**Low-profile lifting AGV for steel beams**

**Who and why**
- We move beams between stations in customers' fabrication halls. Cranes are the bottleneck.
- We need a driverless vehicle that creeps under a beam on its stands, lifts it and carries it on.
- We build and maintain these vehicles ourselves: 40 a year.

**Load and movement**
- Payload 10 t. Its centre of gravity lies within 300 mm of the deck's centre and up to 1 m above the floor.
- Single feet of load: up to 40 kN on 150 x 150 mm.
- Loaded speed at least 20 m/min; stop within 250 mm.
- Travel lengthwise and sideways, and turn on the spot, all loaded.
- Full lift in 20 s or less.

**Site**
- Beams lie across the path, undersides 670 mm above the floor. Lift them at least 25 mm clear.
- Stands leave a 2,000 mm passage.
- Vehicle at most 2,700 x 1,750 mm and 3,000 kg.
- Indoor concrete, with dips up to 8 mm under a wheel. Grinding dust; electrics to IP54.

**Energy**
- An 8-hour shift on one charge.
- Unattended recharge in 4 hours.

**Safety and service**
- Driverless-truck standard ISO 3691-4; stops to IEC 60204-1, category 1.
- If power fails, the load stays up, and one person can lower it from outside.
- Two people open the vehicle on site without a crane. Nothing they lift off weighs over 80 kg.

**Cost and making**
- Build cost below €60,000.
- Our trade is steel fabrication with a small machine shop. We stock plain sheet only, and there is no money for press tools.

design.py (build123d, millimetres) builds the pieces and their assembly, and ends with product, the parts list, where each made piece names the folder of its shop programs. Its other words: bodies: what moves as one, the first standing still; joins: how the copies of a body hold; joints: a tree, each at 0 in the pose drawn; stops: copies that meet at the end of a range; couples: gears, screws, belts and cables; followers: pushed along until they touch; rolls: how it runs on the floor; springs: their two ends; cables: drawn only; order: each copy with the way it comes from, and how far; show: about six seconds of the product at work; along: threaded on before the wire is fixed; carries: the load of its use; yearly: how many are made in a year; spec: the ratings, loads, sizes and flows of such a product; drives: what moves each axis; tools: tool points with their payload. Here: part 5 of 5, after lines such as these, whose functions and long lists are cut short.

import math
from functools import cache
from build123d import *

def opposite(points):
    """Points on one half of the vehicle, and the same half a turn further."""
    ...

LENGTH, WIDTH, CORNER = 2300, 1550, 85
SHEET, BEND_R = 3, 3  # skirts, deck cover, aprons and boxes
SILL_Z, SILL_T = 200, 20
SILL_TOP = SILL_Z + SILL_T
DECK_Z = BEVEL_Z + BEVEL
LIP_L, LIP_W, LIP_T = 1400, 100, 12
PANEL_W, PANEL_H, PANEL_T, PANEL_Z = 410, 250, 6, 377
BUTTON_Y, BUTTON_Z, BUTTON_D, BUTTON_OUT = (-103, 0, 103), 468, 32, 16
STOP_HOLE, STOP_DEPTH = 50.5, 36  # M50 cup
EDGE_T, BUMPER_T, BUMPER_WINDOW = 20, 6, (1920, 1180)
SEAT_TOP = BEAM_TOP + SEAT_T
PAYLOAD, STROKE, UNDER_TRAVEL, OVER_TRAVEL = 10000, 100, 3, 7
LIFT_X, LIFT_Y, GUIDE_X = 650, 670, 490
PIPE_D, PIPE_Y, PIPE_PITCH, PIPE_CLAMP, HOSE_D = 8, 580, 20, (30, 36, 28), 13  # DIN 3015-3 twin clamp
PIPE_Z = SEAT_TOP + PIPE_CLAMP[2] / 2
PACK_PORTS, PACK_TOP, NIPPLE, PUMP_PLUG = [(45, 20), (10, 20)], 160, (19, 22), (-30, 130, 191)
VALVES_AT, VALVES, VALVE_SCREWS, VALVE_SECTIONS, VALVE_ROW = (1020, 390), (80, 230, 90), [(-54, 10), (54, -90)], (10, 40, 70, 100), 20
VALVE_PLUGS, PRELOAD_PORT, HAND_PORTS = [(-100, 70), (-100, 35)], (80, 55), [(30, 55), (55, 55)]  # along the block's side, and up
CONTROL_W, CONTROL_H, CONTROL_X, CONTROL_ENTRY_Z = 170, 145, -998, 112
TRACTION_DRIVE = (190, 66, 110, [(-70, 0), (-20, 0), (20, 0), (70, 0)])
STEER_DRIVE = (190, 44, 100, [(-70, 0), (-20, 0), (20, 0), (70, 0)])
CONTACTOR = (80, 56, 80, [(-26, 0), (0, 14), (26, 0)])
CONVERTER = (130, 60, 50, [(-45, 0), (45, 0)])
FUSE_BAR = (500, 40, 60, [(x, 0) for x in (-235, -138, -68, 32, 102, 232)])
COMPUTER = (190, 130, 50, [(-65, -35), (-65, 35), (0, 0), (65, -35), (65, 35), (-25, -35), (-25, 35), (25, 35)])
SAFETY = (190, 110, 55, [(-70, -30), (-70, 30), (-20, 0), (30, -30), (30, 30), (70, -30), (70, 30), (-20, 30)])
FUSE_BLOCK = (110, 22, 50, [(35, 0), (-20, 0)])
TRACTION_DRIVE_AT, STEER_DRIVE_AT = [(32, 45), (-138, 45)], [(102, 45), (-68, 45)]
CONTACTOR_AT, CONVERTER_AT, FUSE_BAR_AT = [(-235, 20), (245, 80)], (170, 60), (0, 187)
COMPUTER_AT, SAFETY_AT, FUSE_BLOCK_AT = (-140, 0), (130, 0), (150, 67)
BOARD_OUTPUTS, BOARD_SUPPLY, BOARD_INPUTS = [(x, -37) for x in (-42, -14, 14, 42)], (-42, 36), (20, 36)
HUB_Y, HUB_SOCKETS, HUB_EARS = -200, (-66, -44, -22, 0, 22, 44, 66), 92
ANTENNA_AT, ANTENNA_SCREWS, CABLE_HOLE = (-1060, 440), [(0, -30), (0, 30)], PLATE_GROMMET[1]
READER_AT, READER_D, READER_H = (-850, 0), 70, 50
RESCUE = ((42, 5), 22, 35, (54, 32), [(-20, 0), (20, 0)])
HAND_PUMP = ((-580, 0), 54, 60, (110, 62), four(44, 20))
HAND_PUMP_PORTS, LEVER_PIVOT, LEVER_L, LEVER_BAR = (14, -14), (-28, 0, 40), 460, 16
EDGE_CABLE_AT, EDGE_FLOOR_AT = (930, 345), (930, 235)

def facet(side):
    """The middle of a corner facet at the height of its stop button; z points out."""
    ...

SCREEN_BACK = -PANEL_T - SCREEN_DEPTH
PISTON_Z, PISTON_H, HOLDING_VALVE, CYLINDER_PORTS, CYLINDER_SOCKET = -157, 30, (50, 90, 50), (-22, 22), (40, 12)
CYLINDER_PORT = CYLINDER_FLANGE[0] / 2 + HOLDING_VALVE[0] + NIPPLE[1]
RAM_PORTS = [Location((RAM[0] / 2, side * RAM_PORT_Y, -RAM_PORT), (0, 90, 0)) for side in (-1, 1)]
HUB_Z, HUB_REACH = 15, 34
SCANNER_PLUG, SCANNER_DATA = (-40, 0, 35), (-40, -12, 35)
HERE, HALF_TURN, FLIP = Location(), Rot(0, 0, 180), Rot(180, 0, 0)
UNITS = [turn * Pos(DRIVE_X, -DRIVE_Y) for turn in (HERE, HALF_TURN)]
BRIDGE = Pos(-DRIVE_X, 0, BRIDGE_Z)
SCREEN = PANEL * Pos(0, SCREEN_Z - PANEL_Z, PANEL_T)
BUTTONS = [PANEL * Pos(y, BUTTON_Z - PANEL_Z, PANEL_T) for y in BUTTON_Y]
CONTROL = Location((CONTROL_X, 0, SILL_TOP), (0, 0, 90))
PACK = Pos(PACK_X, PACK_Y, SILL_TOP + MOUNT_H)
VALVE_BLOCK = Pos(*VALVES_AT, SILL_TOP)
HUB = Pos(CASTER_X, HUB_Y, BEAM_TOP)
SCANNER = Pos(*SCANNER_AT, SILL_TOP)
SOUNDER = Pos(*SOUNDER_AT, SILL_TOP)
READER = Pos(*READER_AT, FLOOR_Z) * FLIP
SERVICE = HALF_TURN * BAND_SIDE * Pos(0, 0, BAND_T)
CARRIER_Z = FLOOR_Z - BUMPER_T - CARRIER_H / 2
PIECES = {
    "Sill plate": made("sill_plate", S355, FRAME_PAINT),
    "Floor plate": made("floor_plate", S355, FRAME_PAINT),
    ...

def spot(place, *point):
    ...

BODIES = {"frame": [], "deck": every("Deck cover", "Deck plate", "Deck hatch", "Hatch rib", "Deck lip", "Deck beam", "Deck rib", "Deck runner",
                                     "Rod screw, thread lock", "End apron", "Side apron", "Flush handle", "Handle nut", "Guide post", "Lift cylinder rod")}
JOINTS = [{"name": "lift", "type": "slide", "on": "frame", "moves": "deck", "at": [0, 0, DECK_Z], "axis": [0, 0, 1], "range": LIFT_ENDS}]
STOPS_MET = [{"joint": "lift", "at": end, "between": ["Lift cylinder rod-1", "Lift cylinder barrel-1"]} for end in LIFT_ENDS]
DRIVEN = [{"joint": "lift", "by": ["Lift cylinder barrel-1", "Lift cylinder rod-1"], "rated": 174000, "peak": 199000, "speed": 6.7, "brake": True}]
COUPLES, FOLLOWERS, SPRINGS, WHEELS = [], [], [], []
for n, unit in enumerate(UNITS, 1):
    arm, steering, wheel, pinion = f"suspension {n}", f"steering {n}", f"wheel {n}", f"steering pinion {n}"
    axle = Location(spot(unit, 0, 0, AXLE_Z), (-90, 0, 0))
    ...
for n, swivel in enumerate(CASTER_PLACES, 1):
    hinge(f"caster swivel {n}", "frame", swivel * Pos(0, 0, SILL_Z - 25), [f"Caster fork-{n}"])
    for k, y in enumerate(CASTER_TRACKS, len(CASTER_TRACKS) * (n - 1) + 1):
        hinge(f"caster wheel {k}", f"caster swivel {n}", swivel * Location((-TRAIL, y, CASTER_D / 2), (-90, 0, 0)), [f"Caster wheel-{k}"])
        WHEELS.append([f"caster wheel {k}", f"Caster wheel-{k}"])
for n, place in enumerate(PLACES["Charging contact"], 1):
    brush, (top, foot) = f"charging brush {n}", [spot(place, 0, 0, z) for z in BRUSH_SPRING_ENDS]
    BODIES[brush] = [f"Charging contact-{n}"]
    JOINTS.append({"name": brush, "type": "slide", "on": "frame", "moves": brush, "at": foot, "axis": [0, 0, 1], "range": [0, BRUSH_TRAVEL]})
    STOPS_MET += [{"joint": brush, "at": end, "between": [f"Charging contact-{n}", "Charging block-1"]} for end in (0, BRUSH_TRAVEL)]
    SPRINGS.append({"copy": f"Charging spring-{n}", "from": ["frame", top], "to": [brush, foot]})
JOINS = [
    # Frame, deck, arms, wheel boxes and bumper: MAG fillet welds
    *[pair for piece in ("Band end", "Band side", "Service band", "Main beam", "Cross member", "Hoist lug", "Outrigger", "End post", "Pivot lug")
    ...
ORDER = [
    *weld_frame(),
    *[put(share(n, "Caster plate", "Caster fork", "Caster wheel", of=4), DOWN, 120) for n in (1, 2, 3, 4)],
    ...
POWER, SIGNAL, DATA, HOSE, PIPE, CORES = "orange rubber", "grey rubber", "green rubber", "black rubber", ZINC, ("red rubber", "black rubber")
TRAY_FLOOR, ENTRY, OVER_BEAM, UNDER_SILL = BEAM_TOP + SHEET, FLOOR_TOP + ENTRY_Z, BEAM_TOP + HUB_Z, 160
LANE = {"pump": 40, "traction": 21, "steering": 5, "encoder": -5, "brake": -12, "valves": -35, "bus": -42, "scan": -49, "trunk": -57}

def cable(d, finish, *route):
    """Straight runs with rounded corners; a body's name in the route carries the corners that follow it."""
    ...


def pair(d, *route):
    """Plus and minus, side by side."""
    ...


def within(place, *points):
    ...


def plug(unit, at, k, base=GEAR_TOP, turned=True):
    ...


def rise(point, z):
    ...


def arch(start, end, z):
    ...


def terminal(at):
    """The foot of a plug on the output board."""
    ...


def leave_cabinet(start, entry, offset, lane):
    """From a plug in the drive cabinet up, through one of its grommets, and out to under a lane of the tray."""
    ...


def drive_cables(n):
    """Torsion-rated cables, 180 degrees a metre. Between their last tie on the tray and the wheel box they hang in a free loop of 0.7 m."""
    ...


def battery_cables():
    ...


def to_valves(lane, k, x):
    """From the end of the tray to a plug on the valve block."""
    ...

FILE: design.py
def cabinet_cables():
    fed = [(12, CONTACTOR, CONTACTOR_AT[0], 2), (9, TRACTION_DRIVE, TRACTION_DRIVE_AT[1], 3), (6, STEER_DRIVE, STEER_DRIVE_AT[1], 3),
           (9, TRACTION_DRIVE, TRACTION_DRIVE_AT[0], 3),
           (6, STEER_DRIVE, STEER_DRIVE_AT[0], 3), (8, CONTACTOR, CONTACTOR_AT[1], 2)]
    chain = [plug(unit, at, 2) for _, unit, at, _ in fed[4:0:-1]] + [plug(CONTACTOR, CONTACTOR_AT[0], 1)]
    pump, rescue = spot(PACK, *PUMP_PLUG), spot(SERVICE, *RESCUE[0], -RESCUE[2])
    release, upper = leave_cabinet(terminal(BOARD_OUTPUTS[0]), 1, (16, 3), -22), UNDER_SILL + 7
    return [
        *[core for k, (d, unit, at, inlet) in enumerate(fed)
          for core in pair(d, *arch(plug(FUSE_BAR, FUSE_BAR_AT, k, turned=False), plug(unit, at, inlet), 310))],
        *[cable(6, SIGNAL, *arch((a[0] + 4, *a[1:]), (b[0] - 4, *b[1:]), 290)) for a, b in zip(chain, chain[1:])],
        cable(6, SIGNAL, *leave_cabinet(terminal(BOARD_OUTPUTS[1]), 1, (12, 11), -15), (-218, -15, UNDER_SILL), (rescue[0], -15, UNDER_SILL), rescue),
        cable(6, SIGNAL, *release, (*release[-1][:2], upper), (rescue[0], -12, upper), (*rescue[:2], upper)),
        cable(5, SIGNAL, *arch(terminal(BOARD_OUTPUTS[3]), plug(CONTACTOR, CONTACTOR_AT[1], 1), 260)),
        cable(16, POWER, *leave_cabinet(plug(CONTACTOR, CONTACTOR_AT[1], 0), 3, (0, -11), LANE["pump"]), (-480, LANE["pump"], TRAY_FLOOR + 8),
              (880, LANE["pump"], TRAY_FLOOR + 8), (935, *pump[1:]), pump),
        cable(6, SIGNAL, *leave_cabinet(terminal(BOARD_OUTPUTS[2]), 3, (4, 13), 0), (-500, 0, TRAY_FLOOR + 3), (-420, LANE["valves"], TRAY_FLOOR + 3),
              *to_valves("valves", 0, 938)),
    ]


def control_cables():
    floor, entry = CONTROL * Pos(0, 0, SHEET), SILL_TOP + CONTROL_ENTRY_Z

    def into_box(unit, at, k, side, offset):
        """From outside the grommet at one end of the control box to a plug."""
        x, z = CONTROL_X + offset[0], entry + offset[1]
        return [(x, side * 365, z), (x, side * 275, z), *rise(plug(unit, at, k, floor, False), z)[::-1]]

    def from_above(*way_in):
        return [(*way_in[0][:2], OVER_BEAM), *way_in]

    def from_cabinet(d, start, offset, lane, way_in):
        lying = TRAY_FLOOR + d / 2
        return cable(d, SIGNAL, *leave_cabinet(start, 3, offset, lane), (-710, lane, lying), (-930, lane, lying), *from_above(*way_in))

    near, far = [spot(turn * HUB, HUB_REACH, HUB_SOCKETS[-1], HUB_Z) for turn in (HALF_TURN, HERE)]
    buttons = [[spot(at, side, -10, -23) for side in (-4, 4)] for at in BUTTONS]
    screen, reader = spot(SCREEN, 40, -40, SCREEN_BACK), spot(READER, 0, 0, -READER_H)
    scan, lying, (edge_x, edge_y) = spot(SCANNER, *SCANNER_DATA), TRAY_FLOOR + 3, opposite([EDGE_CABLE_AT])[1]
    off_scanner = [scan, (965, *scan[1:]), (965, scan[1], lying), (945, 500, lying)]
    return [
        from_cabinet(8, plug(CONVERTER, CONVERTER_AT, 0), (-12, 4), 12, into_box(FUSE_BLOCK, FUSE_BLOCK_AT, 0, 1, (-11, -8))),
        cable(9, SIGNAL, *arch(plug(FUSE_BLOCK, FUSE_BLOCK_AT, 1, floor, False), plug(SAFETY, SAFETY_AT, 1, floor, False), entry)),
        from_cabinet(8, plug(STEER_DRIVE, STEER_DRIVE_AT[0], 2), (12, 4), 24, into_box(SAFETY, SAFETY_AT, 3, 1, (0, -10))),
        from_cabinet(7, terminal(BOARD_INPUTS), (-5, 13), -12, into_box(SAFETY, SAFETY_AT, 4, 1, (-13, 3))),
        from_cabinet(7, terminal(BOARD_SUPPLY), (0, 3), 36, into_box(SAFETY, SAFETY_AT, 7, 1, (-1, 1))),
        cable(9, SIGNAL, far, (900, *far[1:]), (900, LANE["trunk"], 448), (760, LANE["trunk"], TRAY_FLOOR + 4.5), (-945, LANE["trunk"], TRAY_FLOOR + 4.5),
              *from_above(*into_box(SAFETY, SAFETY_AT, 5, 1, (12, -6)))),
        cable(9, SIGNAL, near, (-940, *near[1:]), *from_above(*into_box(SAFETY, SAFETY_AT, 2, 1, (10, 6)))),
        *[cable(5, SIGNAL, *arch(a[1], b[0], OVER_BEAM)) for a, b in zip(buttons, buttons[1:])],
        cable(5, SIGNAL, *rise(buttons[0][0], OVER_BEAM), *from_above(*into_box(SAFETY, SAFETY_AT, 6, 1, (-6, 12)))),
        cable(7, SIGNAL, *arch(plug(SAFETY, SAFETY_AT, 0, floor, False), plug(COMPUTER, COMPUTER_AT, 3, floor, False), entry)),
        cable(4, HOSE, *rise((*ANTENNA_AT, SILL_Z), entry + 14), *into_box(COMPUTER, COMPUTER_AT, 4, 1, (2, 14))),
        cable(5, SIGNAL, *rise(spot(SOUNDER, 0, 0, 45), entry), *into_box(COMPUTER, COMPUTER_AT, 0, -1, (8, 0))),
        cable(7, SIGNAL, screen, (-1095.5, *screen[1:]), (-1095.5, -365, entry), *into_box(COMPUTER, COMPUTER_AT, 1, -1, (-8, 0))),
        cable(6, DATA, *rise(reader, 184), (edge_x + 6, edge_y, 172), (edge_x + 6, edge_y, 260), (-950, -430, entry - 11),
              (CONTROL_X, -430, entry - 11), *into_box(COMPUTER, COMPUTER_AT, 2, -1, (0, -11))[1:]),
        cable(6, DATA, *within(HALF_TURN, *off_scanner), *from_above(*into_box(COMPUTER, COMPUTER_AT, 5, -1, (-11, 10)))),
        cable(6, DATA, *off_scanner, (900, 420, lying), (900, LANE["scan"], lying), (-930, LANE["scan"], lying),
              *from_above(*into_box(COMPUTER, COMPUTER_AT, 6, -1, (0, 12)))),
        cable(6, SIGNAL, *to_valves("bus", 1, 928)[::-1], (-920, LANE["bus"], lying), *from_above(*into_box(COMPUTER, COMPUTER_AT, 7, -1, (11, 10)))),
    ]


def sensor_cables(turn):
    """From the distributor at one end of the vehicle."""
    def socket(k, x):
        start = spot(HUB, HUB_REACH, HUB_SOCKETS[k], HUB_Z)
        return [start, (x, *start[1:])]

    def along_member(k, z, to):
        return [*socket(k, 890), (890, HUB_Y + HUB_SOCKETS[k] + 50, z), (890, to, z)]

    def stop_button(side):
        return [(915, side * 600, OVER_BEAM), *rise(spot(facet(side), 0, -15, 10 - STOP_DEPTH), OVER_BEAM)[::-1]]

    def stroke(side):
        end = (LIFT_X + CYLINDER_PORT, side * LIFT_Y, SEAT_TOP + CYLINDER_SOCKET[0])
        return [(900, side * 500, OVER_BEAM), (900, end[1], OVER_BEAM), (855, end[1], OVER_BEAM), (810, *end[1:]), end]

    scanner = spot(SCANNER, *SCANNER_PLUG)
    routes = [
        [*socket(0, 900), *stroke(-1)], [*socket(1, 915), *stop_button(-1)],
        [*along_member(2, 388, EDGE_CABLE_AT[1]), (*EDGE_CABLE_AT, 340), (*EDGE_CABLE_AT, 180), (*EDGE_FLOOR_AT, 155), (*EDGE_FLOOR_AT, CARRIER_Z),
         (LENGTH / 2 - EDGE_T, EDGE_FLOOR_AT[1], CARRIER_Z)],
        [*along_member(3, 396, 400), (935, 500, OVER_BEAM), (965, scanner[1], OVER_BEAM), (965, *scanner[1:]), scanner],
        [*along_member(4, 404, 420), *stroke(1)], [*along_member(5, 412, 440), (915, 500, OVER_BEAM), *stop_button(1)],
    ]
    return [cable(6, "yellow rubber", *within(turn, *route)) for route in routes]


def oil_lines():
    """Steel pipe 8 x 1, EN 10305-4, on the frame; two thermoplastic hoses DN6, SAE 100R7, which bend to R38, from the pack on its rubber mounts."""
    port, upper = LIFT_X + CYLINDER_PORT, PIPE_Z + 12

    def outlet(section, row, z):
        return rise(spot(VALVE_BLOCK, row * VALVE_ROW, VALVE_SECTIONS[section], VALVES[2] + NIPPLE[1]), z)

    def side_port(at, z):
        start = spot(VALVE_BLOCK, -VALVES[0] / 2 - NIPPLE[1], *at)
        return [start, *rise((925, *start[1:]), z)]

    def ram_port(n, k):
        return within(UNITS[n - 1] * BRIDGE * RAM_PORTS[k], (0, 0, 0), (0, 0, 42))

    def near_cylinder(x, side, row):
        y = side * (LIFT_Y + row * CYLINDER_PORTS[1])
        return [(x, y, PIPE_Z), (port, y, PIPE_Z)]

    def far_cylinder(x, side, row):
        lane, y, turn = side * (PIPE_Y + row * PIPE_PITCH / 2), side * (LIFT_Y - row * CYLINDER_PORTS[1]), 15 * row - 855
        return [(x, lane, PIPE_Z), (turn, lane, PIPE_Z), (turn, y, PIPE_Z), (-port, y, PIPE_Z)]

    def over_pack(x, z):
        return [(x, 340, z), (x, 200, PIPE_Z)]

    pipes = [route for row, z in ((-1, PIPE_Z), (1, upper)) for route in (
        [*outlet(0, row, PIPE_Z), *over_pack(1068 + 6 * row, PIPE_Z), *far_cylinder(1068 + 6 * row, -1, row)],
        [*outlet(1, row, upper), *over_pack(1092 + 6 * row, upper), *near_cylinder(1092 + 6 * row, -1, row)],
        [*outlet(2, row, z), (930, PIPE_Y + row * PIPE_PITCH / 2, z), *far_cylinder(820, 1, row)],
        [*outlet(3, row, PIPE_Z), *near_cylinder(VALVES_AT[0] + row * VALVE_ROW, 1, row)],
    )]
    # The rams' line keeps to the drive units' side of the middle member, clear of the way out of battery and cabinet
    x, _, z = ram_port(2, 0)[1]
    pipes += [
        [*side_port(PRELOAD_PORT, 443), (925, 540, 443), (x, 540, 443), (x, 440, z), *ram_port(2, 0)[::-1]],
        [*ram_port(2, 1), (x, 90, z), (-x, -90, z), *ram_port(1, 1)[::-1]],
    ]
    # The hand pump's two pipes rise between battery box and main beam
    for at, across_pump in zip(HAND_PORTS, HAND_PUMP_PORTS):
        x, y, z = spot(SERVICE, HAND_PUMP[0][0] + across_pump, 0, -HAND_PUMP[2] - NIPPLE[1])
        pipes.append([*side_port(at, 450), (800, VALVES_AT[1] + at[0], 450), (x + 130, 498, 450), (x + 130, 498, 360), (x, 498, 230), (x, 498, z), (x, y, z)])
    hoses = []
    for at in PACK_PORTS:
        start = spot(PACK, *at, PACK_TOP + NIPPLE[1])
        end = (start[0], VALVES_AT[1] - VALVES[1] / 2 - NIPPLE[1], SILL_TOP + VALVES[2] / 2)
        hoses.append([*arch(start, (start[0], 190, end[2]), 485), end])
    return [*[cable(PIPE_D, PIPE, *route) for route in pipes], *[cable(HOSE_D, HOSE, *route) for route in hoses]]

# Supply rails
#   51.2 V, 280 Ah: two LiFePO4 modules in series, and the battery manager with its 200 A fuse, precharge and cut-off. No unfused lead leaves their box.
#     Each module's nine cell taps, fused at the cells, and its two thermistors go to the manager by a harness D8, 13 x 0.5 mm2.
#     The manager balances the cells, and cuts off on the voltage or the temperature of any.
#     It is charged at 100 A through the collector's brushes (2 x 25 mm2), which are dead until the vehicle has docked.
#     2 x 35 mm2 (D12) lead to the main contactor, and on to the fuse bar; the plus goes by way of the isolator's first pole.
#   24 V, 15 A: the converter, on the manager's own 15 A output (D7) by way of the isolator's second pole; its minus is looped through there.
#     It feeds the fuse block (2.5 mm2), whose six channels go on by the safety controller's terminals (D9, 7 x 1.5 mm2): 6 A the safe rail,
#     4 A the computer and what hangs on it, and 2 A each the safety controller, the drives' logic and the two sensor distributors.
#     The isolator, which a hand reaches in the recess, thus cuts every rail.
#   24 V safe, 6 A: from the safety controller's relay output, two monitored contacts in series, to the output board (D7, 2.5 mm2). No coil has another supply.
# Loads
#   Traction motors, 2 x 2 kW, 50 A, 100 A peak: 60/150 A drives on 100 A fuses and 16 mm2; hybrid cable D19, 3 x 10 mm2 and the motor's encoder.
#   Steering motors, 2 x 750 W, 19 A, 38 A peak: 25/60 A drives on 40 A fuses and 6 mm2; hybrid cable D11, 3 x 2.5 mm2.
#   Steering encoders: CAN and 24 V from their drives, D6.
#   Pump motor, 2 kW, 52 A: pump contactor, 60 A fuse, cable D16, 2 x 10 mm2.
#   Brakes (2 x 1 A), the valve block's coils (2 A), pump contactor (0.4 A): outputs 1 to 4 of the board, D6 and D5.
#   Valve block: CAN and 24 V for its electronics from the computer, D6.
#   Stop buttons, contact edge, scanners and the cylinders' sensors: D6 to the distributor of their end, and its trunk D9 to the safety controller.
#   Push buttons: D5 to the safety controller, which also switches the board's four inputs and reads back its rail and each output (D7).
#   Its chain D8/D6 carries CAN and both torque-off channels to the four drives, and the main contactor's coil and feedback.
#   The battery manager is the last on the chain; a spare pair leads the first push button to its wake input.
#   Screen D7, sounder D5, antenna D4: to the computer.
#   Navigation: both scanners' data and the floor code reader, Ethernet D6, to the computer. It steers by its laser map, and docks by codes on the floor.
#   Brake release socket: a D6 to each brake's terminal, plus in common. A hold-to-run pendant with a 24 V battery of its own frees the wheels for towing.
# Start: the button wakes the manager, the converter starts, the safety controller closes the main contactor, and the manager precharges the drives.
# Stop, IEC 60204-1 category 1: valves and pump contactor drop at once, so the cylinders lock and the rams empty. Both channels start the drives' own ramp.
#   After 1 s the drives lose their torque, the safe rail and the brakes' inputs both drop, the main contactor opens, and the brakes close.
#   A shorted switch on the board shows in its read-back, and the safe rail stays off. The deck cannot sink unless the pump runs.
# Without power the deck is lowered from outside, by the hand pump in the recess. It draws from the valve block's tank line and feeds the four rod sides
#   through a flow divider; the load-holding valves let the deck down as far as it is pumped, 100 mm in 50 strokes.
# The scanners are never muted. The contact edge lies flush with the skirts and the push buttons stand 23 mm beyond it, so it is only a second guard,
#   at foot height. For docking, at 3 m/min, the scanners' field shrinks to 150 mm round the body, and the stands are set wide of that.
# Cables and pipes are tied to the tray and the frame; the ties, the pipes' nuts and the plugs' latches are left out
CABLES = [*drive_cables(1), *drive_cables(2), *battery_cables(), *cabinet_cables(), *control_cables(), *sensor_cables(HERE), *sensor_cables(HALF_TURN),
          *oil_lines()]

product = {
    "name": "Low-profile lifting AGV for steel beams, 10 t",
    "yearly": 40,
    "pieces": PIECES,
    "bodies": BODIES,
    "joins": JOINS,
    "joints": JOINTS,
    "stops": STOPS_MET,
    "couples": COUPLES,
    "followers": FOLLOWERS,
    "springs": SPRINGS,
    "drives": DRIVEN,
    "rolls": {"along": [1, 0, 0], "wheels": WHEELS},
    "tools": [{"on": "Deck cover-1", "at": [0, 0, DECK_Z], "payload_kg": PAYLOAD}],
    "carries": [{"on": ["Deck cover-1"], "newtons": PAYLOAD * 9.81}],
    "cables": CABLES,
    "order": ORDER,
    "show": [
        {"move": {"roll": 600}, "seconds": 1.2},
        {"move": {"lift": STROKE}, "seconds": 1.2},
        {"move": {"roll": 0}, "seconds": 1.2},
        {"move": {"steering 1": 90, "steering 2": 90}, "seconds": 0.8},
        {"move": {"steering 1": -30, "steering 2": -30}, "seconds": 0.8},
        {"move": {"lift": 0, "steering 1": 0, "steering 2": 0}, "seconds": 1.2},
    ],
    # Watts are the mean draw in work. IP54 holds for the boxes and the electric units; the wheel bays are open below
    "spec": {"size": [LENGTH + PANEL_T + BUTTON_OUT + 1, WIDTH, DECK_Z + LIP_T], "grams": 2500000, "volts": 51.2, "watts": 1500, "run_hours": 8, "ip": 54},
}
